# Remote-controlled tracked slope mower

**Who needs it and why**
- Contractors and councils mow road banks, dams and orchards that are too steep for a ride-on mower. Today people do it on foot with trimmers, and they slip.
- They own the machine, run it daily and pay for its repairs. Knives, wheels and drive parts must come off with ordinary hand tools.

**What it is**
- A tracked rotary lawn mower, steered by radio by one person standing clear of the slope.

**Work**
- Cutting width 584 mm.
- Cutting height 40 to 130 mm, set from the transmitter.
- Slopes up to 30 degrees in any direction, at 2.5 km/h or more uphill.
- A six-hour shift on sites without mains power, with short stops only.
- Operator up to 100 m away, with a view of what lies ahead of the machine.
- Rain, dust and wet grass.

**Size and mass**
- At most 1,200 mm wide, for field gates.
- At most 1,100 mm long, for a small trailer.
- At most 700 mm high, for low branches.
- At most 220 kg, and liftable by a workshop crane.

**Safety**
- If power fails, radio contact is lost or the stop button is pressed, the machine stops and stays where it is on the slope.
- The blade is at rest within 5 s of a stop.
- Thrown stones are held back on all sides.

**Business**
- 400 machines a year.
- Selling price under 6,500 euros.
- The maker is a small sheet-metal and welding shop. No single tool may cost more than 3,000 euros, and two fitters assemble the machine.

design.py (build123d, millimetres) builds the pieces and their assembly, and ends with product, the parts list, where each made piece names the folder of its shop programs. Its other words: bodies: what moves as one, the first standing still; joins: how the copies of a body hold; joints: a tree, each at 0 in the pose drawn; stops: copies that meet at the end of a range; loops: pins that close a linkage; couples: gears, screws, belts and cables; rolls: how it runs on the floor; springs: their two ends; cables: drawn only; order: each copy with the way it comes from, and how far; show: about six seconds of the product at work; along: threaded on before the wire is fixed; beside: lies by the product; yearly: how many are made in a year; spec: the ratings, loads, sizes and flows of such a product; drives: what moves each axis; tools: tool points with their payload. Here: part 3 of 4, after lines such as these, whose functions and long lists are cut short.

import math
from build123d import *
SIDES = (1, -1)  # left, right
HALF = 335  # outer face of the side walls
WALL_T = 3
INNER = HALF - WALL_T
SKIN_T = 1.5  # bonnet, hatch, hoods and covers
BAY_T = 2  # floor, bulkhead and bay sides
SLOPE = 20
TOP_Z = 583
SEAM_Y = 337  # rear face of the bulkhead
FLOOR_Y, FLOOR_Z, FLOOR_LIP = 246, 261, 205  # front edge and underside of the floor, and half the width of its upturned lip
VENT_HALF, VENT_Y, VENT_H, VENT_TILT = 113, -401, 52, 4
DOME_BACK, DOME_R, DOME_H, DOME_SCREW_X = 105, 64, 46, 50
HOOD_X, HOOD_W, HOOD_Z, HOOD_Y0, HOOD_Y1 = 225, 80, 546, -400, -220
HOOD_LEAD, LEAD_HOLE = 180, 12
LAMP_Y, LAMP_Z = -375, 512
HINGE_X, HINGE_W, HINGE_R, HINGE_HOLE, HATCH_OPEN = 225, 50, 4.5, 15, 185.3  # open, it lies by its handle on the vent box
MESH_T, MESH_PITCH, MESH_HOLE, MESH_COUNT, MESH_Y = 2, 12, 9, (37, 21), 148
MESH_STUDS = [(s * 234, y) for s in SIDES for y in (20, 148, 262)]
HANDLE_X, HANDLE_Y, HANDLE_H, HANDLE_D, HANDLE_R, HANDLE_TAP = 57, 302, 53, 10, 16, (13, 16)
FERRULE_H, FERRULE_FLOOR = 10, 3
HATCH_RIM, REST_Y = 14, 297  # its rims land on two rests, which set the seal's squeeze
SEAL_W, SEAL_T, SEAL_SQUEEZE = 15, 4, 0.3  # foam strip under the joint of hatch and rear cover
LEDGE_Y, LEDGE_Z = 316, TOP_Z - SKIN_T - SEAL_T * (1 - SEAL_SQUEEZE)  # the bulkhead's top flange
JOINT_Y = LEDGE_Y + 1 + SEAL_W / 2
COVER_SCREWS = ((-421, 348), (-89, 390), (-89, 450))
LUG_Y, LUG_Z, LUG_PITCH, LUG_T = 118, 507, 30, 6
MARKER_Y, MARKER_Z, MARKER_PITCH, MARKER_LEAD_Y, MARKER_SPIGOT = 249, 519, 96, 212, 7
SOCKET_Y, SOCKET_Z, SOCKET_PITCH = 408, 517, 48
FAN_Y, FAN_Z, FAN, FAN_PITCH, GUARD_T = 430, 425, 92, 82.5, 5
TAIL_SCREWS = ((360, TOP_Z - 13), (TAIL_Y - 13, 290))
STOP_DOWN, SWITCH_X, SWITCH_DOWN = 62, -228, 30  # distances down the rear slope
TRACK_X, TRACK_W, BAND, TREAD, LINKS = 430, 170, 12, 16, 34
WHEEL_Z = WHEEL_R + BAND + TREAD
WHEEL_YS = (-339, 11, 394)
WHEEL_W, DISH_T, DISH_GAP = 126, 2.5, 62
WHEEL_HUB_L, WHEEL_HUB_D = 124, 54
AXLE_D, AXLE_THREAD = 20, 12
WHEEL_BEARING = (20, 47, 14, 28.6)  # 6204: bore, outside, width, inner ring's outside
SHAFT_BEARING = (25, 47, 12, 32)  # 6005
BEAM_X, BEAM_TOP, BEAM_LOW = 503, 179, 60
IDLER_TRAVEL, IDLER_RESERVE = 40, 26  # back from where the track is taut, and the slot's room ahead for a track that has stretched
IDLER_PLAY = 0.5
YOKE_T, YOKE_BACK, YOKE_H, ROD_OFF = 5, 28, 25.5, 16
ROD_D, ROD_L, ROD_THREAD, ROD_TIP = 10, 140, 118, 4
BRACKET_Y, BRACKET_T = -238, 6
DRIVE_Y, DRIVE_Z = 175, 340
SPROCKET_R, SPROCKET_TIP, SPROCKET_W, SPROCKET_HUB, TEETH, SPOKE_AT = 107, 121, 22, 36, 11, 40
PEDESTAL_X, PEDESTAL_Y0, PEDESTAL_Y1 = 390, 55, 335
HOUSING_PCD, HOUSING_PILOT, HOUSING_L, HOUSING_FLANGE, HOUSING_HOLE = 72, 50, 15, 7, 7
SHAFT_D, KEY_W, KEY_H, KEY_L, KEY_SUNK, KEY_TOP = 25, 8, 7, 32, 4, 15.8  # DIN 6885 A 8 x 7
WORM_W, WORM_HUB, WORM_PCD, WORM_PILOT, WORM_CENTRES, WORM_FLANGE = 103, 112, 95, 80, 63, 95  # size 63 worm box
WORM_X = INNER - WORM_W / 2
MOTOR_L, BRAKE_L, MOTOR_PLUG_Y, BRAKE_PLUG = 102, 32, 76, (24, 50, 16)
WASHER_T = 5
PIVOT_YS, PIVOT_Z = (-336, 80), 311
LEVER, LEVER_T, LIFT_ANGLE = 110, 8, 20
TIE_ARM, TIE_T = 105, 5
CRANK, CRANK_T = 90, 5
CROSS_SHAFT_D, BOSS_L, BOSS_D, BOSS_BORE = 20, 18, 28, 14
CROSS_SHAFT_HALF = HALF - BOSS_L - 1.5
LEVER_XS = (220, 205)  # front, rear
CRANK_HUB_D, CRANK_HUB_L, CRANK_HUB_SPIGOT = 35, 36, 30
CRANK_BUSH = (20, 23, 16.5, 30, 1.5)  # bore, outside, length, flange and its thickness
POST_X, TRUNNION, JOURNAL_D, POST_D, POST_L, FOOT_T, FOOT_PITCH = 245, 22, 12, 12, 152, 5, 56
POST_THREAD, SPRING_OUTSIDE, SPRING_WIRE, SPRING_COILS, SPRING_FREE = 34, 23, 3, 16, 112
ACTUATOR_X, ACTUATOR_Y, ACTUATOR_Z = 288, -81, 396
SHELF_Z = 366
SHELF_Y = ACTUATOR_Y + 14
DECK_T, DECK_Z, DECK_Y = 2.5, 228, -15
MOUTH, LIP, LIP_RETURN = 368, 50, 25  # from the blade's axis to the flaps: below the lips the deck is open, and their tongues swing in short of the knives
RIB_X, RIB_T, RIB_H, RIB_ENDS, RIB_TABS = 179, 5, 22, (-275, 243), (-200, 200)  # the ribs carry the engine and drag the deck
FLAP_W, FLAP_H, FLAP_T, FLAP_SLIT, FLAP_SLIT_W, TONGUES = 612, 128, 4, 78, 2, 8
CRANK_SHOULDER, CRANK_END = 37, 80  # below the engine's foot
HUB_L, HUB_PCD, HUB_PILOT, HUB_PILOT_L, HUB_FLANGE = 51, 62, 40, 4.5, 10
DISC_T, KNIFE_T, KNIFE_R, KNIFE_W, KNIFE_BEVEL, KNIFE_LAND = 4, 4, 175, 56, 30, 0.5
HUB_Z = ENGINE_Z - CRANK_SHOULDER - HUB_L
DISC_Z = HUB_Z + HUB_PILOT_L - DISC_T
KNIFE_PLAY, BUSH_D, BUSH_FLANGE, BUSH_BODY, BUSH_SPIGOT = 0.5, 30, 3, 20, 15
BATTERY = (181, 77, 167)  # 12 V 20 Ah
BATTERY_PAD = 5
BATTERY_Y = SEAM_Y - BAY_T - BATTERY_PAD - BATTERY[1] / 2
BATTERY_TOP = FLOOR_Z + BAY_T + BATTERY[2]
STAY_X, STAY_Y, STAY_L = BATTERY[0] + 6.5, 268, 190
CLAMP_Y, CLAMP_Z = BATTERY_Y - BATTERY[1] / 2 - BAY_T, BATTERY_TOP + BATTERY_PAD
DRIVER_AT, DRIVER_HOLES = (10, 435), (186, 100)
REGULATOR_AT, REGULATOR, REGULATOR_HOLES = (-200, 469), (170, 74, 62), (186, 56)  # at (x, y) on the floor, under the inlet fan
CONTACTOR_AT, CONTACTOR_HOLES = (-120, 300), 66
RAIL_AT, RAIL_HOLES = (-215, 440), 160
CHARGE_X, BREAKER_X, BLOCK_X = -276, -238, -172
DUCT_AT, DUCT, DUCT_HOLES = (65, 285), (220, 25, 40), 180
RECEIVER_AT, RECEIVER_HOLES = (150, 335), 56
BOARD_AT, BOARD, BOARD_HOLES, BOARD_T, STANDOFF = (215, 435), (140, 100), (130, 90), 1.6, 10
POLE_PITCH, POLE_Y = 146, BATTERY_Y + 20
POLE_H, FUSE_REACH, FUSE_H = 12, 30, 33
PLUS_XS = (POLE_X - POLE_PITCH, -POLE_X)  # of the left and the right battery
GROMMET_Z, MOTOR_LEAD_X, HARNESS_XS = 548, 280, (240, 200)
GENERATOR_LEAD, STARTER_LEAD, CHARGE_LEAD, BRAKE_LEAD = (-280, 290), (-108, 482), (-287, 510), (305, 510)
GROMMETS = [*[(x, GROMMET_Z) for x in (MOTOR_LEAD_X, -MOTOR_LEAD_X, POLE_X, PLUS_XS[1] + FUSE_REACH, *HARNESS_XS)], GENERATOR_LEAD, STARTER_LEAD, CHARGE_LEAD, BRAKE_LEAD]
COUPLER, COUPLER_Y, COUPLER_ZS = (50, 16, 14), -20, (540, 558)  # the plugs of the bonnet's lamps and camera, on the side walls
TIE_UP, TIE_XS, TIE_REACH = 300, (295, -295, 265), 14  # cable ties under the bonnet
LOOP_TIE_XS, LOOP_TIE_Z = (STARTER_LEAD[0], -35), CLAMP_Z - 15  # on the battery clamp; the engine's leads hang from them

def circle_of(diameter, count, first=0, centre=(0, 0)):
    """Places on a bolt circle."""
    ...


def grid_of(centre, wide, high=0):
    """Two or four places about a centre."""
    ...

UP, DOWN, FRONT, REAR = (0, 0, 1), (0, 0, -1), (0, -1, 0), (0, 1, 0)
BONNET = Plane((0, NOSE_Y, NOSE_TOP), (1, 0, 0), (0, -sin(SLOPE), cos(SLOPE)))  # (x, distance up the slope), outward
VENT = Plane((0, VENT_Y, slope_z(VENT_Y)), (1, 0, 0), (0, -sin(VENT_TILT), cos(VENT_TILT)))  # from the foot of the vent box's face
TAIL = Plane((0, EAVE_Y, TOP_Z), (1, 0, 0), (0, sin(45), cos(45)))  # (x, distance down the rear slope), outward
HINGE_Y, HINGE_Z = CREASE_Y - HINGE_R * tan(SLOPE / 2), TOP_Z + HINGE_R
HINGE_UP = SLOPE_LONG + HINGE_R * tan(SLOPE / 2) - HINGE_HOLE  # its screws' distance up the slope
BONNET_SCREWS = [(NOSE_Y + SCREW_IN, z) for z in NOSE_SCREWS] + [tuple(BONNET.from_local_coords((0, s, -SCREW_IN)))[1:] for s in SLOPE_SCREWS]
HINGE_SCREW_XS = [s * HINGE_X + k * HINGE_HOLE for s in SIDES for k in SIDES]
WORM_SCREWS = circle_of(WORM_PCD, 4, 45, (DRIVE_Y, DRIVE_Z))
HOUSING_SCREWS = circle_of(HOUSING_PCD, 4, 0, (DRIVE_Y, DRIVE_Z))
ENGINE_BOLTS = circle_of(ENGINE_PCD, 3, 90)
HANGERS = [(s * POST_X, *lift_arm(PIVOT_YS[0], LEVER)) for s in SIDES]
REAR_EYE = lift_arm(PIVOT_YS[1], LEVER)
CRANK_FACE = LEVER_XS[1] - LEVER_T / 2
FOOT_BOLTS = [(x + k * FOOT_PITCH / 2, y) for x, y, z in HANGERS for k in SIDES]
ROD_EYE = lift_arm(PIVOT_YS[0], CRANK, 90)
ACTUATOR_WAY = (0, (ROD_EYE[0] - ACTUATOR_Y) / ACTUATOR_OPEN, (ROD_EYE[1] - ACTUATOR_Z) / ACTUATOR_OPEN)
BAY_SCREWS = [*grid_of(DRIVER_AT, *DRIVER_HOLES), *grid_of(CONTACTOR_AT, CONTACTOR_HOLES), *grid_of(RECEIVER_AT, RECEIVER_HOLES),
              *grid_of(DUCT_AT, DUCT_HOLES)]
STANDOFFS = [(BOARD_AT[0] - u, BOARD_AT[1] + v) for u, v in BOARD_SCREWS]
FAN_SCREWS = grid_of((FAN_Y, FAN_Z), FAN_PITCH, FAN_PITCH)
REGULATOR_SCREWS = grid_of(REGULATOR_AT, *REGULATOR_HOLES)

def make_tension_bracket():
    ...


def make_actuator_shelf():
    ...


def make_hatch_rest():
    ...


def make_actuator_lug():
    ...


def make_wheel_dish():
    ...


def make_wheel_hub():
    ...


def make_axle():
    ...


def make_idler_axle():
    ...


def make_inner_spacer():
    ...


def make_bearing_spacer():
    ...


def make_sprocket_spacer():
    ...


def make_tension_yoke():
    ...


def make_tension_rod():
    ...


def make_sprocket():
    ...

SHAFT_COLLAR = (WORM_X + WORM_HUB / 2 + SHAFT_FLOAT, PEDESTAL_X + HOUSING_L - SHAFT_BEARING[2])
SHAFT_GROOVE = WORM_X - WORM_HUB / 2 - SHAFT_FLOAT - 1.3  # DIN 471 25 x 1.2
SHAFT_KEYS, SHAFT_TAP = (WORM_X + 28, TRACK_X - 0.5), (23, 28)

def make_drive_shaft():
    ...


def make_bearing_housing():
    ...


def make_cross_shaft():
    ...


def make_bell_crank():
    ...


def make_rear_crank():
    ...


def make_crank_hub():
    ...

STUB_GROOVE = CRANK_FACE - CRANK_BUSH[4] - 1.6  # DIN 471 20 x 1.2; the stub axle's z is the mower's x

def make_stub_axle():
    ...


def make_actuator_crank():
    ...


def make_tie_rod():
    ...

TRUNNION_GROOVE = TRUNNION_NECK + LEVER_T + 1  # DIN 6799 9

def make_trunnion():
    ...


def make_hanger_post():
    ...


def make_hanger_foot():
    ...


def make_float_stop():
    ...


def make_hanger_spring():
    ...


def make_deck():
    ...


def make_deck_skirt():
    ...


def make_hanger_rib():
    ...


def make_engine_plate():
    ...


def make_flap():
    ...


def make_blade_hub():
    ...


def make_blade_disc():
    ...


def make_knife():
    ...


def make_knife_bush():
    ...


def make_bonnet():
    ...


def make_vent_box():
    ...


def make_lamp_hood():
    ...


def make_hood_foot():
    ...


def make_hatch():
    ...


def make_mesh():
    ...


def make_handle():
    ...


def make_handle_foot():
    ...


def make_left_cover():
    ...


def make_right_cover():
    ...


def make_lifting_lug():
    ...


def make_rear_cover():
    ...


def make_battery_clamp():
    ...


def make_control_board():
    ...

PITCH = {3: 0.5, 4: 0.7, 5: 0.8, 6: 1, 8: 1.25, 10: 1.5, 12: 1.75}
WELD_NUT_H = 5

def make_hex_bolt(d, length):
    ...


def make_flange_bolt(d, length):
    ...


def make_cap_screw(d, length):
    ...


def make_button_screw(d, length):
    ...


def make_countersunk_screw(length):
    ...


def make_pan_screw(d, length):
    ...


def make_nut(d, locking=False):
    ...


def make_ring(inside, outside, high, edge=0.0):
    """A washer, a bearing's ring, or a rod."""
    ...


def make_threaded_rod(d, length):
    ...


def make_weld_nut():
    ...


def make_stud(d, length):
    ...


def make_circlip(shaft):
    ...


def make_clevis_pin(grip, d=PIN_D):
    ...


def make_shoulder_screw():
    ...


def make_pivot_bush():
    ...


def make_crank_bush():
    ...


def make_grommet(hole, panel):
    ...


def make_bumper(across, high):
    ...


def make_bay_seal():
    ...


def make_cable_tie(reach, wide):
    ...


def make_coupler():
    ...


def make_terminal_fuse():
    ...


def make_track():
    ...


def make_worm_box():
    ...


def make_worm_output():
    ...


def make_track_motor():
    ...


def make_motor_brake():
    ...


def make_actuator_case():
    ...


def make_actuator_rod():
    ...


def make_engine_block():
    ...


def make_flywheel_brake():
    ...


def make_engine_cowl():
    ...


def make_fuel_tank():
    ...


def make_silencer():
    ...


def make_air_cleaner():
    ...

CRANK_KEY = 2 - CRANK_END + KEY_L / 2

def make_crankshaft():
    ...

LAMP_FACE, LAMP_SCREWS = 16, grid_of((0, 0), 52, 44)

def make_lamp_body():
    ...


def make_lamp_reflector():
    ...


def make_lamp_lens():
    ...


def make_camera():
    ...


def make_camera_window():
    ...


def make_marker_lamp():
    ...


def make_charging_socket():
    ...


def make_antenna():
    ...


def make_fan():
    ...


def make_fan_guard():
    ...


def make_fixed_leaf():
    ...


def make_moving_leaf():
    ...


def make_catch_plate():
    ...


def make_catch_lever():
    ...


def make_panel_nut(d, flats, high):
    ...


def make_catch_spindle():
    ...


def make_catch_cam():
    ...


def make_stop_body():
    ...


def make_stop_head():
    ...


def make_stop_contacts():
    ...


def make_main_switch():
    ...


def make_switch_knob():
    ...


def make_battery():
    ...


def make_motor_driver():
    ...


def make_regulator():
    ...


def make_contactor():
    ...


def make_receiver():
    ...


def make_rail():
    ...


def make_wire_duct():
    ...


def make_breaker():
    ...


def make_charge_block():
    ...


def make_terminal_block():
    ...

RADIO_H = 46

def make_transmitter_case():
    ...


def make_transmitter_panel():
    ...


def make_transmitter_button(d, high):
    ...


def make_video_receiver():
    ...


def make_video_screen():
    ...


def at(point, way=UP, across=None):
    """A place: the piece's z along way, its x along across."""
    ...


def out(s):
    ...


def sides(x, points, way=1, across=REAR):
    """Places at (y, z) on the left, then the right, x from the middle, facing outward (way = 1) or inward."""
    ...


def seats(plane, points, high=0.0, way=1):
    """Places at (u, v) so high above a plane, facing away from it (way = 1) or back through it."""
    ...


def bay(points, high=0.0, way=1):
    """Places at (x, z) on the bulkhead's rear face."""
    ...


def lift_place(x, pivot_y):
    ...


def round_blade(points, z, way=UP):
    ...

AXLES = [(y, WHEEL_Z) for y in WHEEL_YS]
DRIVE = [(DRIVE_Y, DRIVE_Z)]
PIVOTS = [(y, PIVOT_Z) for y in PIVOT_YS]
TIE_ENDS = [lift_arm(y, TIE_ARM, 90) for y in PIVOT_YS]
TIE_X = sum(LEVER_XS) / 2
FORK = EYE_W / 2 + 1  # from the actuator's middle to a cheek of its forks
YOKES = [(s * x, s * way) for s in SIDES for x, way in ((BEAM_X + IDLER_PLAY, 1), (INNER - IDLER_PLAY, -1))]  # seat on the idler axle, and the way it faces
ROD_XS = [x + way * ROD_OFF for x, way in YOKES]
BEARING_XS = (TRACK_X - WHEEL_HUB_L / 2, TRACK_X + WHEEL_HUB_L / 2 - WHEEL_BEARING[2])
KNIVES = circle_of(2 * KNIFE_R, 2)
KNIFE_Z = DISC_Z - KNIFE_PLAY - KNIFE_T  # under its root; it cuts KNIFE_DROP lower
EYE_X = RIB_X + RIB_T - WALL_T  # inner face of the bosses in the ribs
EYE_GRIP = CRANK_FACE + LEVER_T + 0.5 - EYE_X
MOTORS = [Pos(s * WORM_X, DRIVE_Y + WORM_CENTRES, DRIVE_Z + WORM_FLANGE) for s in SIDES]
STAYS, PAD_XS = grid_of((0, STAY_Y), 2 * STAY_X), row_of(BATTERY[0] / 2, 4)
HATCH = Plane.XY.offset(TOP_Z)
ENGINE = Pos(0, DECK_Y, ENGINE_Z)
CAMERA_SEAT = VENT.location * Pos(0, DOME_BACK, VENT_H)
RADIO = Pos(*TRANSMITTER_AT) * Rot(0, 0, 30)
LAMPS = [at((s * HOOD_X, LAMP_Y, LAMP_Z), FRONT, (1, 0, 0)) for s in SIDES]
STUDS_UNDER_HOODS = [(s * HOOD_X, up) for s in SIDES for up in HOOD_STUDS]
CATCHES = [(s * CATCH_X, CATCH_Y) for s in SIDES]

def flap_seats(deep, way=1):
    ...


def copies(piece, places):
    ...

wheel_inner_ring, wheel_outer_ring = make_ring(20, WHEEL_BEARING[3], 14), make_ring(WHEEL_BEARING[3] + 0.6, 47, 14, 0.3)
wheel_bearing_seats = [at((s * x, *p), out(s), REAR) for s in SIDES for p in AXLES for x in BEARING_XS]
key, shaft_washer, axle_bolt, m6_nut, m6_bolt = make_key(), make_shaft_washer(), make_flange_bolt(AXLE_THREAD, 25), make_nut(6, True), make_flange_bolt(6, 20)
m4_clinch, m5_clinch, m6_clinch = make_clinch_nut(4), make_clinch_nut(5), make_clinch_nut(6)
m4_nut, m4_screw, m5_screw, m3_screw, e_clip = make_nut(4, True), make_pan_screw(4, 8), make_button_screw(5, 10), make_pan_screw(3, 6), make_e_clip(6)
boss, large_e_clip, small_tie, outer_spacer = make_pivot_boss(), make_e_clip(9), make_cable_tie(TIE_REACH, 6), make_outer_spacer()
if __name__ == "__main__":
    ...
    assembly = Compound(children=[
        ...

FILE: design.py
        *copies(m4_clinch, bay([*BAY_SCREWS, *grid_of(RAIL_AT, RAIL_HOLES)], -BAY_T, -1)),  # Bay nut
        *copies(m4_clinch, sides(HALF - BAY_T, grid_of((SOCKET_Y, SOCKET_Z), SOCKET_PITCH), -1)),  # Socket nut
        *copies(m5_clinch, sides(HALF - BAY_T, TAIL_SCREWS, -1)),  # Rear cover nut
        *copies(m6_clinch, sides(PEDESTAL_X - WALL_T, HOUSING_SCREWS, -1)),  # Housing nut
        *copies(make_tension_bracket(), [at((x - way * IDLER_PLAY, BRACKET_Y, WHEEL_Z), REAR, out(way)) for x, way in YOKES]),  # Tension bracket
        *copies(boss, sides(HALF, PIVOTS[:1], -1)),  # Pivot boss
        *copies(make_stub_axle(), sides(0, PIVOTS[1:])),  # Stub axle
        *copies(make_weld_nut(), [Pos(*p, FLOOR_Z + BAY_T) for p in STAYS]),  # Stay nut
        *copies(m4_clinch, [at((*p, FLOOR_Z), DOWN) for p in REGULATOR_SCREWS]),  # Regulator nut
        *copies(make_actuator_shelf(), [at((s * INNER, SHELF_Y, SHELF_Z), UP, out(-s)) for s in SIDES]),  # Actuator shelf
        *copies(make_hatch_rest(), [at((s * INNER, REST_Y, TOP_Z - HATCH_RIM), UP, out(-s)) for s in SIDES]),  # Hatch rest
        *copies(make_actuator_lug(), [Pos(s * ACTUATOR_X + x, ACTUATOR_Y, ACTUATOR_Z) for s in SIDES for x in (FORK, -FORK - CRANK_T)]),  # Actuator lug
        *copies(make_track(), [Pos(s * TRACK_X, 0, 0) for s in SIDES]),  # Track
        *copies(make_wheel_hub(), sides(TRACK_X, AXLES)),  # Wheel hub
        *copies(make_wheel_dish(), [at((s * TRACK_X + k * DISH_GAP / 2, *p), out(k), REAR) for s in SIDES for p in AXLES for k in SIDES]),  # Wheel dish
        *copies(wheel_inner_ring, wheel_bearing_seats),  # Wheel bearing inner ring
        *copies(wheel_outer_ring, wheel_bearing_seats),  # Wheel bearing outer ring
        *copies(make_inner_spacer(), sides(HALF, AXLES)),  # Inner spacer
        *copies(make_bearing_spacer(), sides(BEARING_XS[0] + WHEEL_BEARING[2], AXLES)),  # Bearing spacer
        *copies(outer_spacer, sides(TRACK_X + WHEEL_HUB_L / 2, AXLES[1:])),  # Outer spacer
        *copies(outer_spacer, sides(TRACK_X + WHEEL_HUB_L / 2, AXLES[:1])),  # Idler spacer
        *copies(make_axle(), sides((INNER + BEAM_X) / 2, AXLES[1:])),  # Axle
        *copies(axle_bolt, sides(BEAM_X, AXLES[1:])),  # Outer axle bolt
        *copies(axle_bolt, sides(INNER, AXLES[1:], -1)),  # Inner axle bolt
        *copies(make_idler_axle(), sides((INNER + BEAM_X) / 2, AXLES[:1])),  # Idler axle
        *copies(make_tension_yoke(), [at((x, *AXLES[0]), out(way), (0, 0, -way)) for x, way in YOKES]),  # Tension yoke
        *copies(axle_bolt, [at((x + way * YOKE_T, *AXLES[0]), out(way), REAR) for x, way in YOKES]),  # Idler bolt
        *copies(make_tension_rod(), [at((x, WHEEL_YS[0] + YOKE_BACK - YOKE_T - ROD_TIP, WHEEL_Z), REAR) for x in ROD_XS]),  # Tension rod
        *copies(make_nut(ROD_D), [at((x, BRACKET_Y, WHEEL_Z), FRONT, UP) for x in ROD_XS]),  # Tension nut
        *copies(make_nut(ROD_D), [at((x, BRACKET_Y + BRACKET_T, WHEEL_Z), REAR, UP) for x in ROD_XS]),  # Tension lock nut
        *copies(make_worm_box(), [Pos(s * WORM_X, DRIVE_Y, DRIVE_Z) for s in SIDES]),  # Worm box
        *copies(make_track_motor(), MOTORS),  # Track motor
        *copies(make_motor_brake(), [motor * Pos(0, 0, MOTOR_L) for motor in MOTORS]),  # Motor brake
        *copies(make_worm_output(), sides(WORM_X, DRIVE, 1, UP)),  # Worm output
        *copies(make_cap_screw(8, 16), sides(HALF, WORM_SCREWS)),  # Gearbox screw
        *copies(make_drive_shaft(), sides(0, DRIVE, 1, UP)),  # Drive shaft
        *copies(key, [at((s * x, DRIVE_Y, DRIVE_Z + SHAFT_D / 2 - KEY_SUNK), UP, out(s)) for s in SIDES for x in SHAFT_KEYS]),  # Drive key
        *copies(make_circlip(SHAFT_D), sides(SHAFT_GROOVE + 0.1, DRIVE)),  # Shaft circlip
        *copies(make_bearing_housing(), sides(PEDESTAL_X, DRIVE)),  # Bearing housing
        *copies(make_cap_screw(6, 16), sides(PEDESTAL_X + HOUSING_FLANGE, HOUSING_SCREWS)),  # Housing screw
        *copies(make_ring(25, SHAFT_BEARING[3], 12), sides(SHAFT_COLLAR[1], DRIVE)),  # Shaft bearing inner ring
        *copies(make_ring(SHAFT_BEARING[3] + 0.6, 47, 12, 0.3), sides(SHAFT_COLLAR[1], DRIVE)),  # Shaft bearing outer ring
        *copies(make_sprocket_spacer(), sides(PEDESTAL_X + HOUSING_L, DRIVE)),  # Sprocket spacer
        *copies(make_sprocket(), sides(TRACK_X, DRIVE, 1, UP)),  # Sprocket
        *copies(shaft_washer, [*sides(TRACK_X + SPROCKET_HUB / 2, DRIVE), *round_blade([(0, 0)], HUB_Z, DOWN)]),  # Shaft washer
        *copies(make_cap_screw(10, 25), sides(TRACK_X + SPROCKET_HUB / 2 + WASHER_T, DRIVE)),  # Sprocket screw
        *copies(make_pivot_bush(), [*sides(HALF - BOSS_L, PIVOTS[:1], -1), *sides(EYE_X + BOSS_L, [REAR_EYE])]),  # Pivot bush
        *copies(make_shoulder_screw(), sides(CROSS_SHAFT_HALF, PIVOTS[:1])),  # Pivot screw
        lift_place(0, PIVOT_YS[0]) * make_cross_shaft(),  # Cross shaft-1
        *copies(make_bell_crank(), [lift_place(s * LEVER_XS[0], PIVOT_YS[0]) for s in SIDES]),  # Bell crank
        *copies(make_rear_crank(), [lift_place(s * LEVER_XS[1], PIVOT_YS[1]) for s in SIDES]),  # Rear crank
        *copies(make_crank_hub(), sides(CRANK_FACE, PIVOTS[1:])),  # Crank hub
        *copies(make_crank_bush(), [*sides(CRANK_FACE, PIVOTS[1:], -1), *sides(CRANK_FACE + CRANK_HUB_L, PIVOTS[1:])]),  # Crank bush
        *copies(make_circlip(CRANK_BUSH[0]), sides(STUB_GROOVE + 0.1, PIVOTS[1:])),  # Crank circlip
        *copies(make_actuator_crank(), [lift_place(s * ACTUATOR_X + k * (FORK + CRANK_T / 2), PIVOT_YS[0]) for s in SIDES for k in SIDES]),  # Actuator crank
        *copies(make_tie_rod(), [Pos(s * TIE_X, *TIE_ENDS[0]) for s in SIDES]),  # Tie rod
        *copies(make_clevis_pin(14.5), [at((s * x, *p), out(s), UP) for x, p in zip((LEVER_XS[0] + LEVER_T / 2, TIE_X + TIE_T / 2), TIE_ENDS) for s in SIDES]),  # Tie pin
        *copies(e_clip, [at((s * (x - 14.5), *p), out(-s), DOWN) for x, p in zip((LEVER_XS[0] + LEVER_T / 2, TIE_X + TIE_T / 2), TIE_ENDS) for s in SIDES]),  # Tie pin clip
        *copies(make_actuator_case(), [at((s * ACTUATOR_X, ACTUATOR_Y, ACTUATOR_Z), ACTUATOR_WAY, Vector(1, 0, 0).cross(Vector(ACTUATOR_WAY))) for s in SIDES]),  # Actuator case
        *copies(make_actuator_rod(), [at((s * ACTUATOR_X, *ROD_EYE), ACTUATOR_WAY, Vector(1, 0, 0).cross(Vector(ACTUATOR_WAY))) for s in SIDES]),  # Actuator rod
        *copies(make_clevis_pin(2 * (FORK + CRANK_T) + 0.3), sides(ACTUATOR_X - FORK - CRANK_T, [ROD_EYE, (ACTUATOR_Y, ACTUATOR_Z)], -1)),  # Eye pin
        *copies(e_clip, sides(ACTUATOR_X + FORK + CRANK_T + 0.3, [ROD_EYE, (ACTUATOR_Y, ACTUATOR_Z)], 1, DOWN)),  # Eye pin clip
        *copies(make_trunnion(), [at(p, out(-s), REAR) for p, s in zip(HANGERS, SIDES)]),  # Trunnion
        *copies(large_e_clip, sides(POST_X - TRUNNION_GROOVE, [HANGERS[0][1:]], -1, DOWN)),  # Trunnion clip
        *copies(make_hanger_rib(), [Pos(s * (RIB_X + RIB_T / 2), DECK_Y, DECK_Z) for s in SIDES]),  # Hanger rib
        *copies(boss, sides(EYE_X, [REAR_EYE])),  # Hanger boss
        *copies(make_clevis_pin(EYE_GRIP, JOURNAL_D), sides(EYE_X, [REAR_EYE], -1)),  # Hanger pin
        *copies(large_e_clip, sides(EYE_X + EYE_GRIP, [REAR_EYE], 1, DOWN)),  # Hanger pin clip
        *copies(make_hanger_foot(), [Pos(x, y, DECK_Z) for x, y, z in HANGERS]),  # Hanger foot
        *copies(make_hanger_post(), [Pos(x, y, DECK_Z + 2) for x, y, z in HANGERS]),  # Hanger post
        *copies(make_hanger_spring(), [Pos(x, y, DECK_Z + FOOT_T) for x, y, z in HANGERS]),  # Hanger spring
        *copies(make_float_stop(), [Pos(x, y, DECK_Z + FOOT_T) for x, y, z in HANGERS]),  # Float stop
        *copies(make_nut(12, True), [Pos(x, y, z + TRUNNION / 2) for x, y, z in HANGERS]),  # Levelling nut
        *copies(m6_bolt, [Pos(*p, DECK_Z + FOOT_T) for p in FOOT_BOLTS]),  # Foot bolt
        *copies(m6_nut, [at((*p, DECK_Z - DECK_T), DOWN) for p in FOOT_BOLTS]),  # Foot nut
        Pos(0, DECK_Y, DECK_Z) * make_deck(),  # Deck-1
        *copies(make_deck_skirt(), [at((0, DECK_Y, DECK_Z), UP, out(s)) for s in SIDES]),  # Deck skirt
        Pos(0, DECK_Y, DECK_Z) * make_engine_plate(),  # Engine plate-1
        *copies(make_flap(), [Pos(0, DECK_Y - MOUTH, DECK_Z), Pos(0, DECK_Y + MOUTH + FLAP_T, DECK_Z)]),  # Flap
        *copies(make_flange_bolt(6, 16), flap_seats(FLAP_T)),  # Flap bolt
        *copies(m6_nut, flap_seats(-DECK_T, -1)),  # Flap nut
        ENGINE * make_engine_block(),  # Engine block-1
        ENGINE * make_flywheel_brake(),  # Flywheel brake-1
        ENGINE * make_engine_cowl(),  # Engine cowl-1
        ENGINE * make_fuel_tank(),  # Fuel tank-1
        ENGINE * make_silencer(),  # Silencer-1
        ENGINE * make_air_cleaner(),  # Air cleaner-1
        ENGINE * make_crankshaft(),  # Crankshaft-1
        *copies(make_hex_bolt(8, 25), round_blade(ENGINE_BOLTS, DECK_Z - DECK_T, DOWN)),  # Engine bolt
        ENGINE * at((SHAFT_D / 2 - KEY_SUNK, 0, CRANK_KEY), out(1), UP) * key,  # Blade key-1
        Pos(0, DECK_Y, HUB_Z) * make_blade_hub(),  # Blade hub-1
        Pos(0, DECK_Y, DISC_Z) * make_blade_disc(),  # Blade disc-1
        *copies(make_hex_bolt(8, 16), round_blade(circle_of(HUB_PCD, 4, 45), DISC_Z, DOWN)),  # Disc bolt
        *copies(make_hex_bolt(10, 40), round_blade([(0, 0)], HUB_Z - WASHER_T, DOWN)),  # Blade bolt
        *copies(make_knife(), [at((s * KNIFE_R, DECK_Y, KNIFE_Z), UP, out(s)) for s in SIDES]),  # Knife
        *copies(make_knife_bush(), round_blade(KNIVES, KNIFE_Z)),  # Knife bush
        *copies(make_hex_bolt(10, 25), round_blade(KNIVES, KNIFE_Z - BUSH_FLANGE, DOWN)),  # Knife bolt
        *copies(make_nut(10, True), round_blade(KNIVES, DISC_Z + DISC_T)),  # Knife nut
        *copies(make_battery(), [Pos(s * BATTERY[0] / 2, BATTERY_Y, FLOOR_Z + BAY_T) for s in SIDES]),  # Battery
        *copies(make_bumper(20, BATTERY_PAD), [*bay([(x, 355) for x in PAD_XS], -BAY_T), *[Pos(x, STAY_Y, CLAMP_Z) for x in PAD_XS]]),  # Battery pad
        Pos(0, STAY_Y, CLAMP_Z) * make_battery_clamp(),  # Battery clamp-1
        *copies(make_threaded_rod(6, STAY_L), [Pos(*p, FLOOR_Z - 2 + STAY_L) for p in STAYS]),  # Battery stay
        *copies(make_nut(6), [Pos(*p, FLOOR_Z + BAY_T + WELD_NUT_H) for p in STAYS]),  # Stay lock nut
        *copies(m6_nut, [Pos(*p, CLAMP_Z + BAY_T) for p in STAYS]),  # Clamp nut
        *copies(make_cable_tie(22, 34), [at((x, CLAMP_Y, LOOP_TIE_Z), FRONT, (1, 0, 0)) for x in LOOP_TIE_XS]),  # Loop tie
        *copies(make_terminal_fuse(), [Pos(x, POLE_Y, BATTERY_TOP + POLE_H) for x in PLUS_XS]),  # Terminal fuse
        *copies(m5_screw, [Pos(x, POLE_Y, BATTERY_TOP + POLE_H + 3) for x in PLUS_XS]),  # Pole screw
        *copies(make_cable_tie(50, 17), [at((x, SEAM_Y - BAY_T, GROMMET_Z), FRONT, UP) for x in (90, -70)]),  # Harness tie
        *copies(small_tie, [at((x, SEAM_Y - BAY_T, BRAKE_LEAD[1]), FRONT, UP) for x in (120, -50)]),  # Brake lead tie
        *copies(make_coupler(), [*sides(INNER, [(COUPLER_Y, COUPLER_ZS[0])], -1), at((INNER, COUPLER_Y, COUPLER_ZS[1]), out(-1), REAR)]),  # Coupler
        Pos(0, JOINT_Y, LEDGE_Z) * make_bay_seal(),  # Bay seal-1
        *copies(make_grommet(25, BAY_T), bay(GROMMETS)),  # Grommet
        *copies(make_motor_driver(), bay([DRIVER_AT])),  # Motor driver
        Pos(*REGULATOR_AT, FLOOR_Z + BAY_T) * make_regulator(),  # Regulator-1
        *copies(m4_screw, [Pos(*p, FLOOR_Z + BAY_T + 3) for p in REGULATOR_SCREWS]),  # Regulator screw
        *copies(make_contactor(), bay([CONTACTOR_AT])),  # Contactor
        *copies(make_receiver(), bay([RECEIVER_AT])),  # Receiver
        *copies(make_wire_duct(), bay([DUCT_AT])),  # Wire duct
        *copies(make_rail(), bay([RAIL_AT])),  # Rail
        *copies(m4_screw, [*bay(BAY_SCREWS, 3), *bay(grid_of(RAIL_AT, RAIL_HOLES), 1)]),  # Bay screw
        *copies(make_breaker(), bay([(BREAKER_X, RAIL_AT[1])])),  # Breaker
        *copies(make_charge_block(), bay([(CHARGE_X, RAIL_AT[1])])),  # Charge block
        *copies(make_terminal_block(), bay([(BLOCK_X, RAIL_AT[1])])),  # Terminal block
        *copies(make_ring(3, 4.2, STANDOFF), bay(STANDOFFS, -BAY_T)),  # Standoff
        *copies(make_control_board(), bay([BOARD_AT], STANDOFF - BAY_T)),  # Control board
        *copies(m3_screw, bay(STANDOFFS, STANDOFF - BAY_T + BOARD_T)),  # Board screw
        *copies(make_fan(), sides(HALF - BAY_T, [(FAN_Y, FAN_Z)], -1)),  # Fan
        *copies(make_fan_guard(), [at((s * HALF, FAN_Y, FAN_Z), out(s), (0, s, 0)) for s in SIDES]),  # Fan guard
        *copies(make_pan_screw(4, 40), sides(HALF + GUARD_T, FAN_SCREWS)),  # Fan screw
        *copies(m4_nut, sides(HALF - BAY_T - 25, FAN_SCREWS, -1)),  # Fan nut
        at((HALF, SOCKET_Y, SOCKET_Z), out(1), REAR) * make_charging_socket(),  # Charging socket-1
        at((-HALF, SOCKET_Y, SOCKET_Z), out(-1), REAR) * make_antenna(),  # Antenna-1
        *copies(m4_screw, sides(HALF + 3, grid_of((SOCKET_Y, SOCKET_Z), SOCKET_PITCH))),  # Socket screw
        make_rear_cover(),  # Rear cover-1
        *copies(m5_screw, sides(HALF + SKIN_T, TAIL_SCREWS)),  # Rear cover screw
        *copies(make_stop_body(), seats(TAIL, [(0, STOP_DOWN)])),  # Stop button body
        *copies(make_stop_head(), seats(TAIL, [(0, STOP_DOWN)])),  # Stop button head
        *copies(make_panel_nut(22, 27, 5), seats(TAIL, [(0, STOP_DOWN)], -SKIN_T, -1)),  # Stop button nut
        *copies(make_stop_contacts(), seats(TAIL, [(0, STOP_DOWN)])),  # Stop button contacts
        *copies(make_main_switch(), seats(TAIL, [(SWITCH_X, SWITCH_DOWN)])),  # Main switch
        *copies(make_panel_nut(30, 36, 5), seats(TAIL, [(SWITCH_X, SWITCH_DOWN)], -SKIN_T, -1)),  # Main switch nut
        *copies(make_switch_knob(), seats(TAIL, [(SWITCH_X, SWITCH_DOWN)])),  # Main switch knob
        make_bonnet(),  # Bonnet-1
        *copies(m6_clinch, sides(INNER - SKIN_T, BONNET_SCREWS, -1)),  # Bonnet nut
        *copies(make_flange_bolt(6, 12), sides(HALF, BONNET_SCREWS)),  # Bonnet screw
        *copies(small_tie, seats(BONNET, [(x, TIE_UP) for x in TIE_XS], -SKIN_T, -1)),  # Bonnet tie
        VENT.location * make_vent_box(),  # Vent box-1
        CAMERA_SEAT * make_camera(),  # Camera-1
        CAMERA_SEAT * make_camera_window(),  # Camera window-1
        *copies(m4_clinch, seats(VENT, grid_of((0, DOME_BACK), 2 * DOME_SCREW_X), VENT_H - SKIN_T, -1)),  # Camera nut
        *copies(make_pan_screw(4, 16), seats(VENT, grid_of((0, DOME_BACK), 2 * DOME_SCREW_X), VENT_H + 10)),  # Camera screw
        *copies(make_lamp_hood(), [Pos(s * HOOD_X, 0, 0) for s in SIDES]),  # Lamp hood
        *copies(make_hood_foot(), seats(BONNET, grid_of((0, 0), 2 * HOOD_X))),  # Hood foot
        *copies(make_stud(5, 12), seats(BONNET, STUDS_UNDER_HOODS, SKIN_T, -1)),  # Hood stud
        *copies(make_nut(5, True), seats(BONNET, STUDS_UNDER_HOODS, -SKIN_T, -1)),  # Hood nut
        *copies(make_grommet(LEAD_HOLE, SKIN_T), seats(BONNET, grid_of((0, HOOD_LEAD), 2 * HOOD_X))),  # Lamp grommet
        *copies(make_lamp_body(), LAMPS),  # Lamp body
        *copies(make_lamp_reflector(), [lamp * Pos(0, 0, LAMP_FACE - 6) for lamp in LAMPS]),  # Lamp reflector
        *copies(make_lamp_lens(), [lamp * Pos(0, 0, LAMP_FACE - 6) for lamp in LAMPS]),  # Lamp lens
        *copies(m3_screw, [lamp * Pos(*p, LAMP_FACE) for lamp in LAMPS for p in LAMP_SCREWS]),  # Lamp face screw
        *copies(m5_screw, [at((s * HOOD_X + k * HOOD_W / 2, LAMP_Y, LAMP_Z), out(k)) for s in SIDES for k in SIDES]),  # Lamp screw
        make_left_cover(),  # Left cover-1
        make_right_cover(),  # Right cover-1
        *copies(make_button_screw(5, 8), sides(HALF + SKIN_T, COVER_SCREWS)),  # Cover screw
        *copies(make_lifting_lug(), [at((s * HALF, LUG_Y, LUG_Z), out(s), (0, s, 0)) for s in SIDES]),  # Lifting lug
        *copies(make_ring(8.4, 16, 1.6), sides(HALF + LUG_T, grid_of((LUG_Y, LUG_Z), LUG_PITCH))),  # Lug washer
        *copies(make_hex_bolt(8, 25), sides(INNER, grid_of((LUG_Y, LUG_Z), LUG_PITCH), -1)),  # Lug bolt
        *copies(make_nut(8, True), sides(HALF + LUG_T + 1.6, grid_of((LUG_Y, LUG_Z), LUG_PITCH))),  # Lug nut
        *copies(make_marker_lamp(), sides(HALF, [(MARKER_Y, MARKER_Z)])),  # Marker lamp
        *copies(make_pan_screw(4, 16), sides(HALF + 8, grid_of((MARKER_Y, MARKER_Z), MARKER_PITCH))),  # Marker screw
        make_hatch(),  # Hatch-1
        Pos(0, MESH_Y, TOP_Z - SKIN_T - MESH_T) * make_mesh(),  # Mesh-1
        *copies(make_stud(4, 10), seats(HATCH, MESH_STUDS, 0, -1)),  # Mesh stud
        *copies(m4_nut, seats(HATCH, MESH_STUDS, -SKIN_T - MESH_T, -1)),  # Mesh nut
        Pos(0, HANDLE_Y, TOP_Z + FERRULE_FLOOR) * make_handle(),  # Handle-1
        *copies(make_handle_foot(), seats(HATCH, grid_of((0, HANDLE_Y), 2 * HANDLE_X))),  # Handle foot
        *copies(make_button_screw(6, 16), seats(HATCH, grid_of((0, HANDLE_Y), 2 * HANDLE_X), -SKIN_T, -1)),  # Handle screw
        *copies(make_catch_plate(), seats(HATCH, CATCHES)),  # Catch plate
        *copies(make_catch_lever(), [at((*p, TOP_Z), UP, out(s)) for p, s in zip(CATCHES, SIDES)]),  # Catch lever
        *copies(make_panel_nut(16, 19, 4), seats(HATCH, CATCHES, -SKIN_T, -1)),  # Catch nut
        *copies(make_catch_spindle(), seats(HATCH, CATCHES)),  # Catch spindle
        *copies(make_catch_cam(), seats(HATCH, CATCHES)),  # Catch cam
        *copies(make_fixed_leaf(), [Pos(s * HINGE_X, HINGE_Y, HINGE_Z) * Rot(SLOPE, 0, 0) for s in SIDES]),  # Fixed leaf

        *copies(make_moving_leaf(), [Pos(s * HINGE_X, HINGE_Y, HINGE_Z) for s in SIDES]),  # Moving leaf
        *copies(m5_clinch, [*seats(BONNET, [(x, HINGE_UP) for x in HINGE_SCREW_XS], -SKIN_T, -1), *seats(HATCH, [(x, HINGE_Y + HINGE_HOLE) for x in HINGE_SCREW_XS], -SKIN_T, -1)]),  # Hinge nut
        *copies(make_countersunk_screw(10), [*seats(BONNET, [(x, HINGE_UP) for x in HINGE_SCREW_XS], HINGE_R - 0.5), *seats(HATCH, [(x, HINGE_Y + HINGE_HOLE) for x in HINGE_SCREW_XS], HINGE_R - 0.5)]),  # Hinge screw
        RADIO * make_transmitter_case(),  # Transmitter case-1
        RADIO * make_transmitter_panel(),  # Transmitter panel-1
        RADIO * Pos(0, 50, RADIO_H + 1.5) * make_transmitter_button(30, 26),  # Transmitter stop-1
        RADIO * Pos(-40, -48, RADIO_H + 1.5) * make_transmitter_button(18, 10),  # Transmitter start key-1
        RADIO * Pos(40, -48, RADIO_H + 1.5) * make_transmitter_button(18, 10),  # Transmitter halt key-1
        RADIO * make_video_receiver(),  # Video receiver-1
        RADIO * make_video_screen(),  # Video screen-1
    ])


# Product

GREEN, BLACK, ZINC, YELLOW_ZINC = "#8ab276 paint", "#17171a paint", "zinc steel", "#c9bd7a paint"
S235, S355, DC01 = "mild steel S235", "structural steel S355", "steel DC01"
ENGINE_NAME = ("vertical-shaft four-stroke petrol motor 224 cc, 4.5 kW governed at 3000 rpm, automatic choke, 25 mm shaft, 24 V electric and recoil start, flywheel generator 28 V 2000 W, "
               "spring-applied flywheel brake 12 N m, spark arrester")
GEARMOTOR = "worm gearmotor, size 63 gearbox 40:1, brushless motor 24 V 800 W 3000 rpm with Hall sensors and spring-applied brake 2 N m"
ACTUATOR = "electric linear actuator 24 V, 1500 N, 6 mm/s, stroke 100, 8 mm eyes, with end switches"
STOP_BUTTON = "emergency stop switch for a 22 mm hole, 40 mm mushroom head, twist release, 2 NC contacts 10 A"
MAIN_SWITCH = "battery isolator switch 48 V 100 A, 30 mm panel hole"
LAMP = "LED projector lamp 24 V 15 W, IP67"
CAMERA = "dome vehicle camera 24 V 3 W with 5.8 GHz video sender, IP67"
HINGE = "torque hinge 50 x 46, 4 N m"
CATCH = "quarter-turn cam latch, 16 mm barrel, flat lever handle"
RADIO_NAME = "radio transmitter 2.4 GHz, 8 channels, with its own battery"
VIDEO_NAME = "5.8 GHz video receiver with 5 inch screen, IP65, two exchangeable batteries of 3 h each, on a self-adhesive foot"
NUT_RUN = 360 * (IDLER_TRAVEL + 2) / PITCH[ROD_D]  # degrees


def made(name, material, finish):
    return {name: {"folder": name.lower().replace(" ", "_"), "material": material, "finish": finish}}


def unit(name, material, finish, grams, *threads, **more):
    return {"bought": name, "material": material, "finish": finish, "grams": grams, **({"threads": list(threads)} if threads else {}), **more}


def thread(male, d, start, end, pitch=None):
    return {"male": male, "d": d, "pitch": pitch or PITCH[d], "from": list(start), "to": list(end)}


def flange_bolt(d, length, grams, finish=ZINC):
    return unit(f"serrated hex flange bolt M{d} x {length}, class 8.8, zinc plated, DIN 6921", "steel, class 8.8", finish, grams, thread(True, d, (0, 0, 0), (0, 0, -length)))


def locked(kind, d, length, grams):
    """A screw for what turns or shakes."""
    return unit(f"{kind} M{d} x {length}, class 10.9, with thread-locking patch DIN 267-28", "steel, class 10.9", ZINC, grams, thread(True, d, (0, 0, 0), (0, 0, -length)))


def n(piece, *numbers):
    """Names of copies."""
    return [f"{piece}-{k}" for k in numbers]


def run(piece, count, block=0):
    """The names of so many copies in a row: the first such row, or a later one."""
    return n(piece, *range(block * count + 1, (block + 1) * count + 1))


def put(names, way, travel=60, **more):
    return {"put": [names] if isinstance(names, str) else names, "from": list(way), "travel": travel, **more}


def led(names, *path):
    return {"put": [names] if isinstance(names, str) else names, "path": [list(p) for p in path]}


def group(name, first, *steps):
    return {"group": name, "steps": [{"put": [first] if isinstance(first, str) else first}, *steps]}


def hinge(name, on, point, axis=(1, 0, 0), **more):
    return {"name": name, "type": "hinge", "on": on, "moves": name, "at": list(point), "axis": list(axis), **more}


pieces = {}
for name in ("Side wall", "Cross tube", "Floor", "Bulkhead", "Bay side", "Left beam", "Right beam", "Beam box", "Left pedestal", "Right pedestal", "Pivot boss", "Actuator shelf", "Actuator lug", "Hatch rest"):
    pieces |= made(name, S235, GREEN)
for name in ("Bonnet", "Vent box", "Hatch", "Rear cover"):
    pieces |= made(name, DC01, GREEN)
for name in ("Lamp hood", "Hood foot", "Left cover", "Right cover", "Battery clamp"):
    pieces |= made(name, DC01, BLACK)
for name in ("Deck", "Deck skirt", "Hanger rib", "Engine plate", "Lifting lug", "Bell crank", "Rear crank", "Crank hub", "Actuator crank", "Tie rod", "Hanger foot"):
    pieces |= made(name, S235, BLACK)
for name in ("Cross shaft", "Hanger post", "Mesh", "Blade disc", "Shaft washer"):
    pieces |= made(name, S355, BLACK)
for name in ("Inner spacer", "Bearing spacer", "Outer spacer"):
    pieces |= made(name, S355, ZINC)
for name in ("Wheel hub", "Sprocket spacer", "Tension yoke", "Trunnion", "Float stop"):
    pieces |= made(name, S235, ZINC)
for name in ("Axle", "Idler axle", "Drive shaft", "Blade hub", "Knife bush"):
    pieces |= made(name, "steel C45", ZINC)
pieces |= {
    **made("Wheel dish", DC01, ZINC), **made("Tension rod", S355, ZINC), **made("Tension bracket", S355, GREEN), **made("Sprocket", "ductile iron", BLACK),
    **made("Bearing housing", S235, BLACK), **made("Knife", "alloy steel 42CrMo4", "blackened steel"), **made("Hanger spring", "stainless steel 304", "stainless steel"),
    **made("Flap", "rubber EPDM", "black rubber"), **made("Handle", "stainless steel 304", "chrome"), **made("Handle foot", "stainless steel 304", "chrome"), **made("Control board", "FR4", "green plastic"),
    **made("Stub axle", S355, GREEN), "Hanger boss": {**pieces["Pivot boss"], "finish": BLACK}, "Idler spacer": {**pieces["Outer spacer"]},
    "Track": unit(f"rubber track {TRACK_W} x 64 x {LINKS}, endless, with steel cords and core bars", "rubber", "#333337 rubber", 9500),
    "Worm box": unit(GEARMOTOR, "aluminium", "aluminium", 5300, *[thread(False, 8, (s * WORM_W / 2, *p), (s * (WORM_W / 2 - 16), *p)) for s in SIDES for p in circle_of(WORM_PCD, 4, 45)]),
    "Track motor": unit(GEARMOTOR, "aluminium and steel", "dark grey paint", 3200),
    "Motor brake": unit(GEARMOTOR, "steel", ZINC, 650),
    "Worm output": unit(GEARMOTOR, "steel", "bright steel", 900),
    "Actuator case": unit(ACTUATOR, "aluminium and zinc", "aluminium", 720),
    "Actuator rod": unit(ACTUATOR, "stainless steel", "chrome", 280),
    "Engine block": unit(ENGINE_NAME, "aluminium", "aluminium", 13500, *[thread(False, 8, (*p, 0), (*p, 18)) for p in ENGINE_BOLTS]),
    "Engine cowl": unit(ENGINE_NAME, "PA6-GF30", "black plastic", 1400),
    "Flywheel brake": unit(ENGINE_NAME, "steel", ZINC, 600),
    "Fuel tank": unit(ENGINE_NAME, "HDPE", "#2b2b2e plastic", 500),
    "Silencer": unit(ENGINE_NAME, "steel", "blackened steel", 900),
    "Air cleaner": unit(ENGINE_NAME, "PA6-GF30", "black plastic", 700),
    "Crankshaft": unit(ENGINE_NAME, "steel", "bright steel", 950, thread(False, 10, (0, 0, -CRANK_END), (0, 0, 32 - CRANK_END))),
    "Battery": unit("sealed lead-acid battery 12 V 20 Ah, 181 x 77 x 167", "ABS and lead", "#26262a plastic", 5900,
                    *[thread(False, 5, (*p, BATTERY[2] + POLE_H), (*p, BATTERY[2] + 2)) for p in grid_of((0, POLE_Y - BATTERY_Y), POLE_PITCH)]),
    "Terminal fuse": unit("battery terminal fuse 150 A 58 V, on its holder, with insulating cap", "copper and PA6", "red plastic", 70),
    "Coupler": unit("sealed two-pole connector, keyed plug and socket, 10 A, on an adhesive mount", "PA6", "black plastic", 12),
    **dict.fromkeys(("Harness tie", "Brake lead tie", "Loop tie", "Bonnet tie"), unit("nylon tie on a self-adhesive base 25 x 25", "PA6", "black plastic", 2)),
    "Bay seal": unit(f"self-adhesive EPDM foam strip {SEAL_W} x {SEAL_T}", "foam", "black rubber", 6),
    "Motor driver": unit("two-channel brushless motor driver 24 V, 2 x 75 A, fan-cooled, servo pulse inputs", "aluminium", "black paint", 950),
    "Regulator": unit("three-phase rectifier-regulator 28 V 70 A, fan-cooled, 200 x 74 x 62", "aluminium", "aluminium", 1300),
    "Contactor": unit("dc contactor 150 A, coil 24 V 5 W with suppressor", "PA6-GF30", "dark grey plastic", 300),
    "Receiver": unit("radio receiver 2.4 GHz, 8 channels, 5 V, with failsafe", "ABS", "black plastic", 20),
    "Rail": unit("mounting rail TH 35 x 7.5, 180 long", "steel", ZINC, 60),
    "Wire duct": unit("slotted wire duct 25 x 40, 220 long", "PVC", "light grey plastic", 45),
    "Breaker": unit("two-pole dc circuit breaker 100 A, for 35 mm rail", "PA6", "white plastic", 230),
    "Charge block": unit("two-pole fused distribution block 24 V, ways of 80 A and 15 A, for 35 mm rail", "PA6", "light grey plastic", 140),
    "Terminal block": unit("fused distribution block 24 V 100 A, 6 ways, for 35 mm rail", "PA6", "light grey plastic", 160),
    "Fan": unit("fan 92 x 25, 24 V 3 W", "PBT", "black plastic", 95),
    "Fan guard": unit("louvred fan guard 92 mm with filter mat, IP54", "ABS", "black plastic", 35),
    "Charging socket": unit("flanged charging socket 28 V 10 A with cap", "PA6", "black plastic", 30),
    "Antenna": unit("flanged puck antenna 2.4 GHz", "ASA", "black plastic", 30),
    "Stop button body": unit(STOP_BUTTON, "PA6", "black plastic", 14, thread(True, 22, (0, 0, -13), (0, 0, -0.5), 1.5)),
    "Stop button head": unit(STOP_BUTTON, "PA6", "red plastic", 14),
    "Stop button nut": unit(STOP_BUTTON, "PA6", "grey plastic", 4, thread(False, 22, (0, 0, 0), (0, 0, 5), 1.5)),
    "Stop button contacts": unit(STOP_BUTTON, "PA6", "grey plastic", 28),
    "Main switch": unit(MAIN_SWITCH, "PA6", "black plastic", 70, thread(True, 30, (0, 0, -20), (0, 0, -0.5), 1.5)),
    "Main switch nut": unit(MAIN_SWITCH, "PA6", "black plastic", 4, thread(False, 30, (0, 0, 0), (0, 0, 5), 1.5)),
    "Main switch knob": unit(MAIN_SWITCH, "PA6", "#ecdf4e plastic", 15),
    "Camera": unit(CAMERA, "ASA", "#34353f plastic", 190),
    "Camera window": unit(CAMERA, "glass", "#1c2a22 plastic", 5),
    "Lamp body": unit(LAMP, "aluminium", "black paint", 220, *[thread(False, 5, (s * (HOOD_W / 2 - SKIN_T), 0, 0), (s * (HOOD_W / 2 - SKIN_T - 11), 0, 0)) for s in SIDES],
                      *[thread(False, 3, (*p, LAMP_FACE), (*p, LAMP_FACE - 8)) for p in LAMP_SCREWS]),
    "Lamp reflector": unit(LAMP, "aluminium", "chrome", 12),
    "Lamp lens": unit(LAMP, "glass", "clear", 42),
    "Marker lamp": unit("LED marker lamp 24 V 3 W, 12 lenses, IP67", "PC", "clear", 45),
    "Fixed leaf": unit(HINGE, "zinc", "black paint", 38),
    "Moving leaf": unit(HINGE, "zinc", "black paint", 32),
    "Catch lever": unit(CATCH, "zinc", "black paint", 75),
    "Catch plate": unit(CATCH, "zinc", "black paint", 22, thread(True, 16, (0, 0, 0), (0, 0, -14), 1)),
    "Catch nut": unit(CATCH, "steel", ZINC, 4, thread(False, 16, (0, 0, 0), (0, 0, 4), 1)),
    "Catch spindle": unit(CATCH, "steel", "chrome", 12),
    "Catch cam": unit(CATCH, "steel", ZINC, 16),
    "Transmitter case": unit(RADIO_NAME, "ABS", "#35cfd2 plastic", 620),
    "Transmitter panel": unit(RADIO_NAME, "ABS", "#3a3a42 plastic", 160),
    "Transmitter stop": unit(RADIO_NAME, "ABS", "red plastic", 10),
    "Transmitter start key": unit(RADIO_NAME, "ABS", "green plastic", 3),
    "Transmitter halt key": unit(RADIO_NAME, "ABS", "red plastic", 3),
    "Video receiver": unit(VIDEO_NAME, "ABS", "black plastic", 270),
    "Video screen": unit(VIDEO_NAME, "glass", "#1c2a22 plastic", 30),
    "Grommet": unit("rubber grommet for a 25 mm hole, 25 x 19, 2 mm panel", "rubber", "black rubber", 3),
    "Lamp grommet": unit("rubber grommet for a 12 mm hole, 12 x 6, 1.5 mm panel", "rubber", "black rubber", 1),
    **{f"Wheel bearing {name} ring": unit("ball bearing 6204-2RS C3, sealed, 20 x 47 x 14", "bearing steel", "bright steel", grams) for name, grams in (("inner", 36), ("outer", 70))},
    **{f"Shaft bearing {name} ring": unit("ball bearing 6005-2RS C3, sealed, 25 x 47 x 12", "bearing steel", "bright steel", grams) for name, grams in (("inner", 28), ("outer", 52))},
    "Pivot bush": unit("flanged plain bush 12 x 14 x 15, flange 20, plastic", "filled pa6 with solid lubricant", "dark grey plastic", 1.1),
    "Crank bush": unit("flanged plain bush 20 x 23 x 16.5, flange 30, plastic", "filled pa6 with solid lubricant", "dark grey plastic", 3.1),
    "Crank circlip": unit("shaft circlip DIN 471 20 x 1.2, groove 19 x 1.3", "spring steel", "blackened spring steel", 1.3, flexible=True),
    "Hanger pin": unit("grooved clevis pin 12 x 33, zinc-plated", "free-cutting steel", ZINC, 33),
    "Stay nut": unit("hexagon weld nut M6 DIN 929", "mild steel S235", GREEN, 3, thread(False, 6, (0, 0, -0.75), (0, 0, WELD_NUT_H))),
    "Pivot screw": unit("shoulder screw 12 x 20, M10, ISO 7379, 12.9, with thread-locking patch", "alloy steel 12.9", ZINC, 40, thread(True, 10, (0, 0, -3), (0, 0, -16))),
    "Shaft circlip": unit("shaft circlip DIN 471 25 x 1.2, groove 23.9 x 1.3", "spring steel", "blackened spring steel", 1.8, flexible=True),
    "Tie pin": unit("grooved clevis pin 8 x 18, zinc-plated", "free-cutting steel", ZINC, 9),
    "Eye pin": unit("grooved clevis pin 8 x 36, zinc-plated", "free-cutting steel", ZINC, 16),
    **dict.fromkeys(("Drive key", "Blade key"), unit("parallel key DIN6885 A 8 x 7 x 32, steel C45", "steel C45", "bright steel", 13)),
    **dict.fromkeys(("Outer axle bolt", "Inner axle bolt", "Idler bolt"), flange_bolt(12, 25, 46, YELLOW_ZINC)),
    "Sprocket screw": locked("socket head cap screw", 10, 25, 25), "Gearbox screw": locked("socket head cap screw", 8, 16, 12), "Housing screw": locked("socket head cap screw", 6, 16, 6),
    "Engine bolt": locked("hex bolt", 8, 25, 14), "Disc bolt": locked("hex bolt", 8, 16, 11), "Blade bolt": locked("hex bolt", 10, 40, 33),
    "Foot bolt": flange_bolt(6, 20, 8), "Flap bolt": flange_bolt(6, 16, 7, YELLOW_ZINC), "Bonnet screw": flange_bolt(6, 12, 6),
}
for size, names in {
    f"ROD M6x{STAY_L}": ("Battery stay",), "ISO4032 M6": ("Stay lock nut",), "ISO4032 M10": ("Tension nut", "Tension lock nut"), "ISO7089 M8": ("Lug washer",), f"FOOT 20x{BATTERY_PAD}": ("Battery pad",),
    "ISO4017 M8x25": ("Lug bolt",), "ISO4017 M10x25": ("Knife bolt",),
    "ISO10511 M4": ("Fan nut", "Mesh nut"), "ISO7040 M5": ("Hood nut",), "ISO7040 M6": ("Foot nut", "Flap nut", "Clamp nut"), "ISO7040 M8": ("Lug nut",), "ISO7040 M10": ("Knife nut",), "ISO7040 M12": ("Levelling nut",),
    "ISO7045 M3x6": ("Board screw", "Lamp face screw"), "ISO7045 M4x8": ("Bay screw", "Regulator screw", "Socket screw"), "ISO7045 M4x16": ("Camera screw", "Marker screw"), "ISO7045 M4x40": ("Fan screw",),
    "ISO7380 M5x8": ("Cover screw",), "ISO7380 M5x10": ("Rear cover screw", "Lamp screw", "Pole screw"), "ISO10642 M5x10": ("Hinge screw",), "ISO7380 M6x16": ("Handle screw",),
    "CLINCH M4": ("Camera nut", "Marker nut", "Bay nut", "Regulator nut", "Socket nut"), "CLINCH M5": ("Hinge nut", "Cover nut", "Rear cover nut"), "CLINCH M6": ("Bonnet nut", "Housing nut"),
    "STUD M4x10": ("Mesh stud",), "STUD M5x12": ("Hood stud",), f"STANDOFF M3x{STANDOFF}": ("Standoff",),
    "DIN6799 6": ("Tie pin clip", "Eye pin clip"), "DIN6799 9": ("Trunnion clip", "Hanger pin clip"),
}.items():
    pieces |= {name: {"bought": size, **({"finish": ZINC} if size.startswith("ISO") else {})} for name in names}
for name in ("Tension nut", "Tension lock nut"):
    pieces[name]["finish"] = "blackened steel"
pieces["Hanger post"]["threads"] = [thread(True, POST_D, (0, 0, POST_L), (0, 0, POST_L - POST_THREAD))]
pieces["Tension rod"]["threads"] = [thread(True, ROD_D, (0, 0, ROD_L), (0, 0, ROD_L - ROD_THREAD))]
for name in ("Axle", "Idler axle"):
    pieces[name]["threads"] = [thread(False, AXLE_THREAD, (0, 0, s * (BEAM_X - INNER) / 2), (0, 0, s * ((BEAM_X - INNER) / 2 - 29))) for s in SIDES]

ENGINE_PARTS = ["Engine block-1", "Flywheel brake-1", "Engine cowl-1", "Fuel tank-1", "Silencer-1", "Air cleaner-1"]
RAIL_UNITS = ["Charge block-1", "Breaker-1", "Terminal block-1"]
bodies = {
    "frame": ["Side wall-1"],
    "front shaft": ["Cross shaft-1", *run("Bell crank", 2), *run("Actuator crank", 4), *run("Pivot screw", 2), *run("Tie pin", 2), *run("Tie pin clip", 2), *n("Eye pin", 1, 3), *n("Eye pin clip", 1, 3)],
    **{f"{side} rear crank": [*[f"{name}-{k}" for name in ("Rear crank", "Crank hub", "Hanger pin", "Hanger pin clip")], *n("Crank bush", k, k + 2), f"Tie pin-{k + 2}", f"Tie pin clip-{k + 2}"]
       for k, side in ((1, "left"), (2, "right"))},
    "deck": ["Deck-1", "Engine plate-1", *ENGINE_PARTS, *run("Engine bolt", 3), *run("Flap bolt", 22), *run("Flap nut", 22), *run("Foot bolt", 4), *run("Foot nut", 4), *run("Pivot bush", 2, 1),
             *[c for name in ("Deck skirt", "Hanger rib", "Hanger boss", "Flap", "Hanger foot", "Hanger post", "Levelling nut", "Hanger spring", "Float stop") for c in run(name, 2)]],
    "blade": ["Crankshaft-1", "Blade key-1", "Blade hub-1", "Blade disc-1", "Blade bolt-1", "Shaft washer-3", *run("Disc bolt", 4), *run("Knife bush", 2), *run("Knife bolt", 2), *run("Knife nut", 2)],
    "hatch": ["Hatch-1", "Mesh-1", "Handle-1", *run("Mesh stud", 6), *run("Mesh nut", 6), *run("Hinge nut", 4, 1), *run("Hinge screw", 4, 1),
              *[c for name in ("Handle foot", "Handle screw", "Catch plate", "Catch nut", "Moving leaf") for c in run(name, 2)]],
    "stop button": ["Stop button head-1"],
    "main switch": ["Main switch knob-1"],
}
joints = [
    hinge("front shaft", "frame", (0, *PIVOTS[0])),
    *[hinge(f"{side} rear crank", "frame", (s * LEVER_XS[1], *PIVOTS[1])) for s, side in zip(SIDES, ("left", "right"))],
    hinge("deck", "left rear crank", (LEVER_XS[1], *REAR_EYE)),
    hinge("blade", "deck", (0, DECK_Y, HUB_Z), DOWN),
    hinge("hatch", "frame", (0, HINGE_Y, HINGE_Z), range=[0, HATCH_OPEN], after={"left catch": 90, "right catch": 90}, holds_by=["Fixed leaf-1", "Moving leaf-1"]),
    {"name": "stop button", "type": "slide", "on": "frame", "moves": "stop button", "at": list(TAIL.from_local_coords((0, STOP_DOWN, 39))), "axis": list(-TAIL.z_dir), "range": [0, 5],
     "holds_by": ["Stop button body-1", "Stop button head-1"]},
    hinge("main switch", "frame", TAIL.from_local_coords((SWITCH_X, SWITCH_DOWN)), TAIL.z_dir, range=[0, 90], holds_by=["Main switch-1", "Main switch knob-1"]),
]
drives = [{"joint": "blade", "by": ["Engine block-1", "Crankshaft-1"], "rated": 12, "peak": 14, "speed": 18000, "brake": True}]
stops = [{"joint": "hatch", "at": HATCH_OPEN, "between": ["Handle-1", "Vent box-1"]}, {"joint": "hatch", "at": 0, "between": ["Hatch-1", "Hatch rest-1"]}]
loops, couples = [{"between": ["deck", "right rear crank"], "at": [-LEVER_XS[1], *REAR_EYE], "axis": [1, 0, 0]}], []
joins = [
    *[[f"Side wall-{k}", other, "weld"] for k in (1, 2) for other in ("Cross tube-1", "Cross tube-2", "Floor-1", "Bulkhead-1")],  # MIG, as are all welds but those of the thin skins (TIG)
    ["Floor-1", "Bulkhead-1", "weld"], ["Deck-1", "Engine plate-1", "weld"], ["Bonnet-1", "Vent box-1", "weld"],
    *[[c, "Cross shaft-1", "weld"] for c in (*run("Bell crank", 2), *run("Actuator crank", 4))],
    *[[c, "Deck-1", "weld"] for c in (*run("Deck skirt", 2), *run("Hanger rib", 2))],  # the skirts to its top and to both lips
    *[[f"{a}-{k}", f"{b}-{k}", "weld"] for k in (1, 2) for a, b in (("Hanger post", "Hanger foot"), ("Hanger boss", "Hanger rib"), ("Crank hub", "Rear crank"))],
    *[[c, "Floor-1", "weld"] for c in run("Stay nut", 2)], *[[c, "Floor-1", "press"] for c in run("Regulator nut", 4)],
    *[[c, "Bonnet-1", "press"] for c in (*run("Bonnet nut", 10), *run("Hinge nut", 4))], *[[c, "Hatch-1", "press"] for c in (*run("Mesh stud", 6), *run("Hinge nut", 4, 1))],
    *[[c, "Vent box-1", "press"] for c in run("Camera nut", 2)], *[[c, "Bulkhead-1", "press"] for c in (*run("Standoff", 6), *run("Bay nut", len(BAY_SCREWS) + 2))],
    *[[c, "Bulkhead-1", "glue"] for c in (*run("Battery pad", 4), *run("Harness tie", 2), *run("Brake lead tie", 2), "Bay seal-1")],  # all self-adhesive
    *[[c, "Bonnet-1", "glue"] for c in run("Bonnet tie", 3)], *[[c, "Battery clamp-1", "glue"] for c in (*run("Battery pad", 4, 1), *run("Loop tie", 2))],
    *[[f"Coupler-{k}", f"Side wall-{wall}", "glue"] for k, wall in ((1, 1), (2, 2), (3, 1))], *[[f"Tension rod-{k}", f"Tension yoke-{k}", "weld"] for k in range(1, 5)],
    *[[c, "Bulkhead-1", "snap"] for c in run("Grommet", len(GROMMETS))], *[[c, "Bonnet-1", "snap"] for c in run("Lamp grommet", 2)],
    *[[c, "Rail-1", "snap"] for c in RAIL_UNITS],
    ["Video receiver-1", "Transmitter case-1", "glue"],  # its self-adhesive foot
]
clinch_steps, chassis_steps, bush_steps, link_steps, gear_steps, deck_steps, hang_steps, side_steps, bonnet_steps, hatch_steps = ([] for _ in range(10))
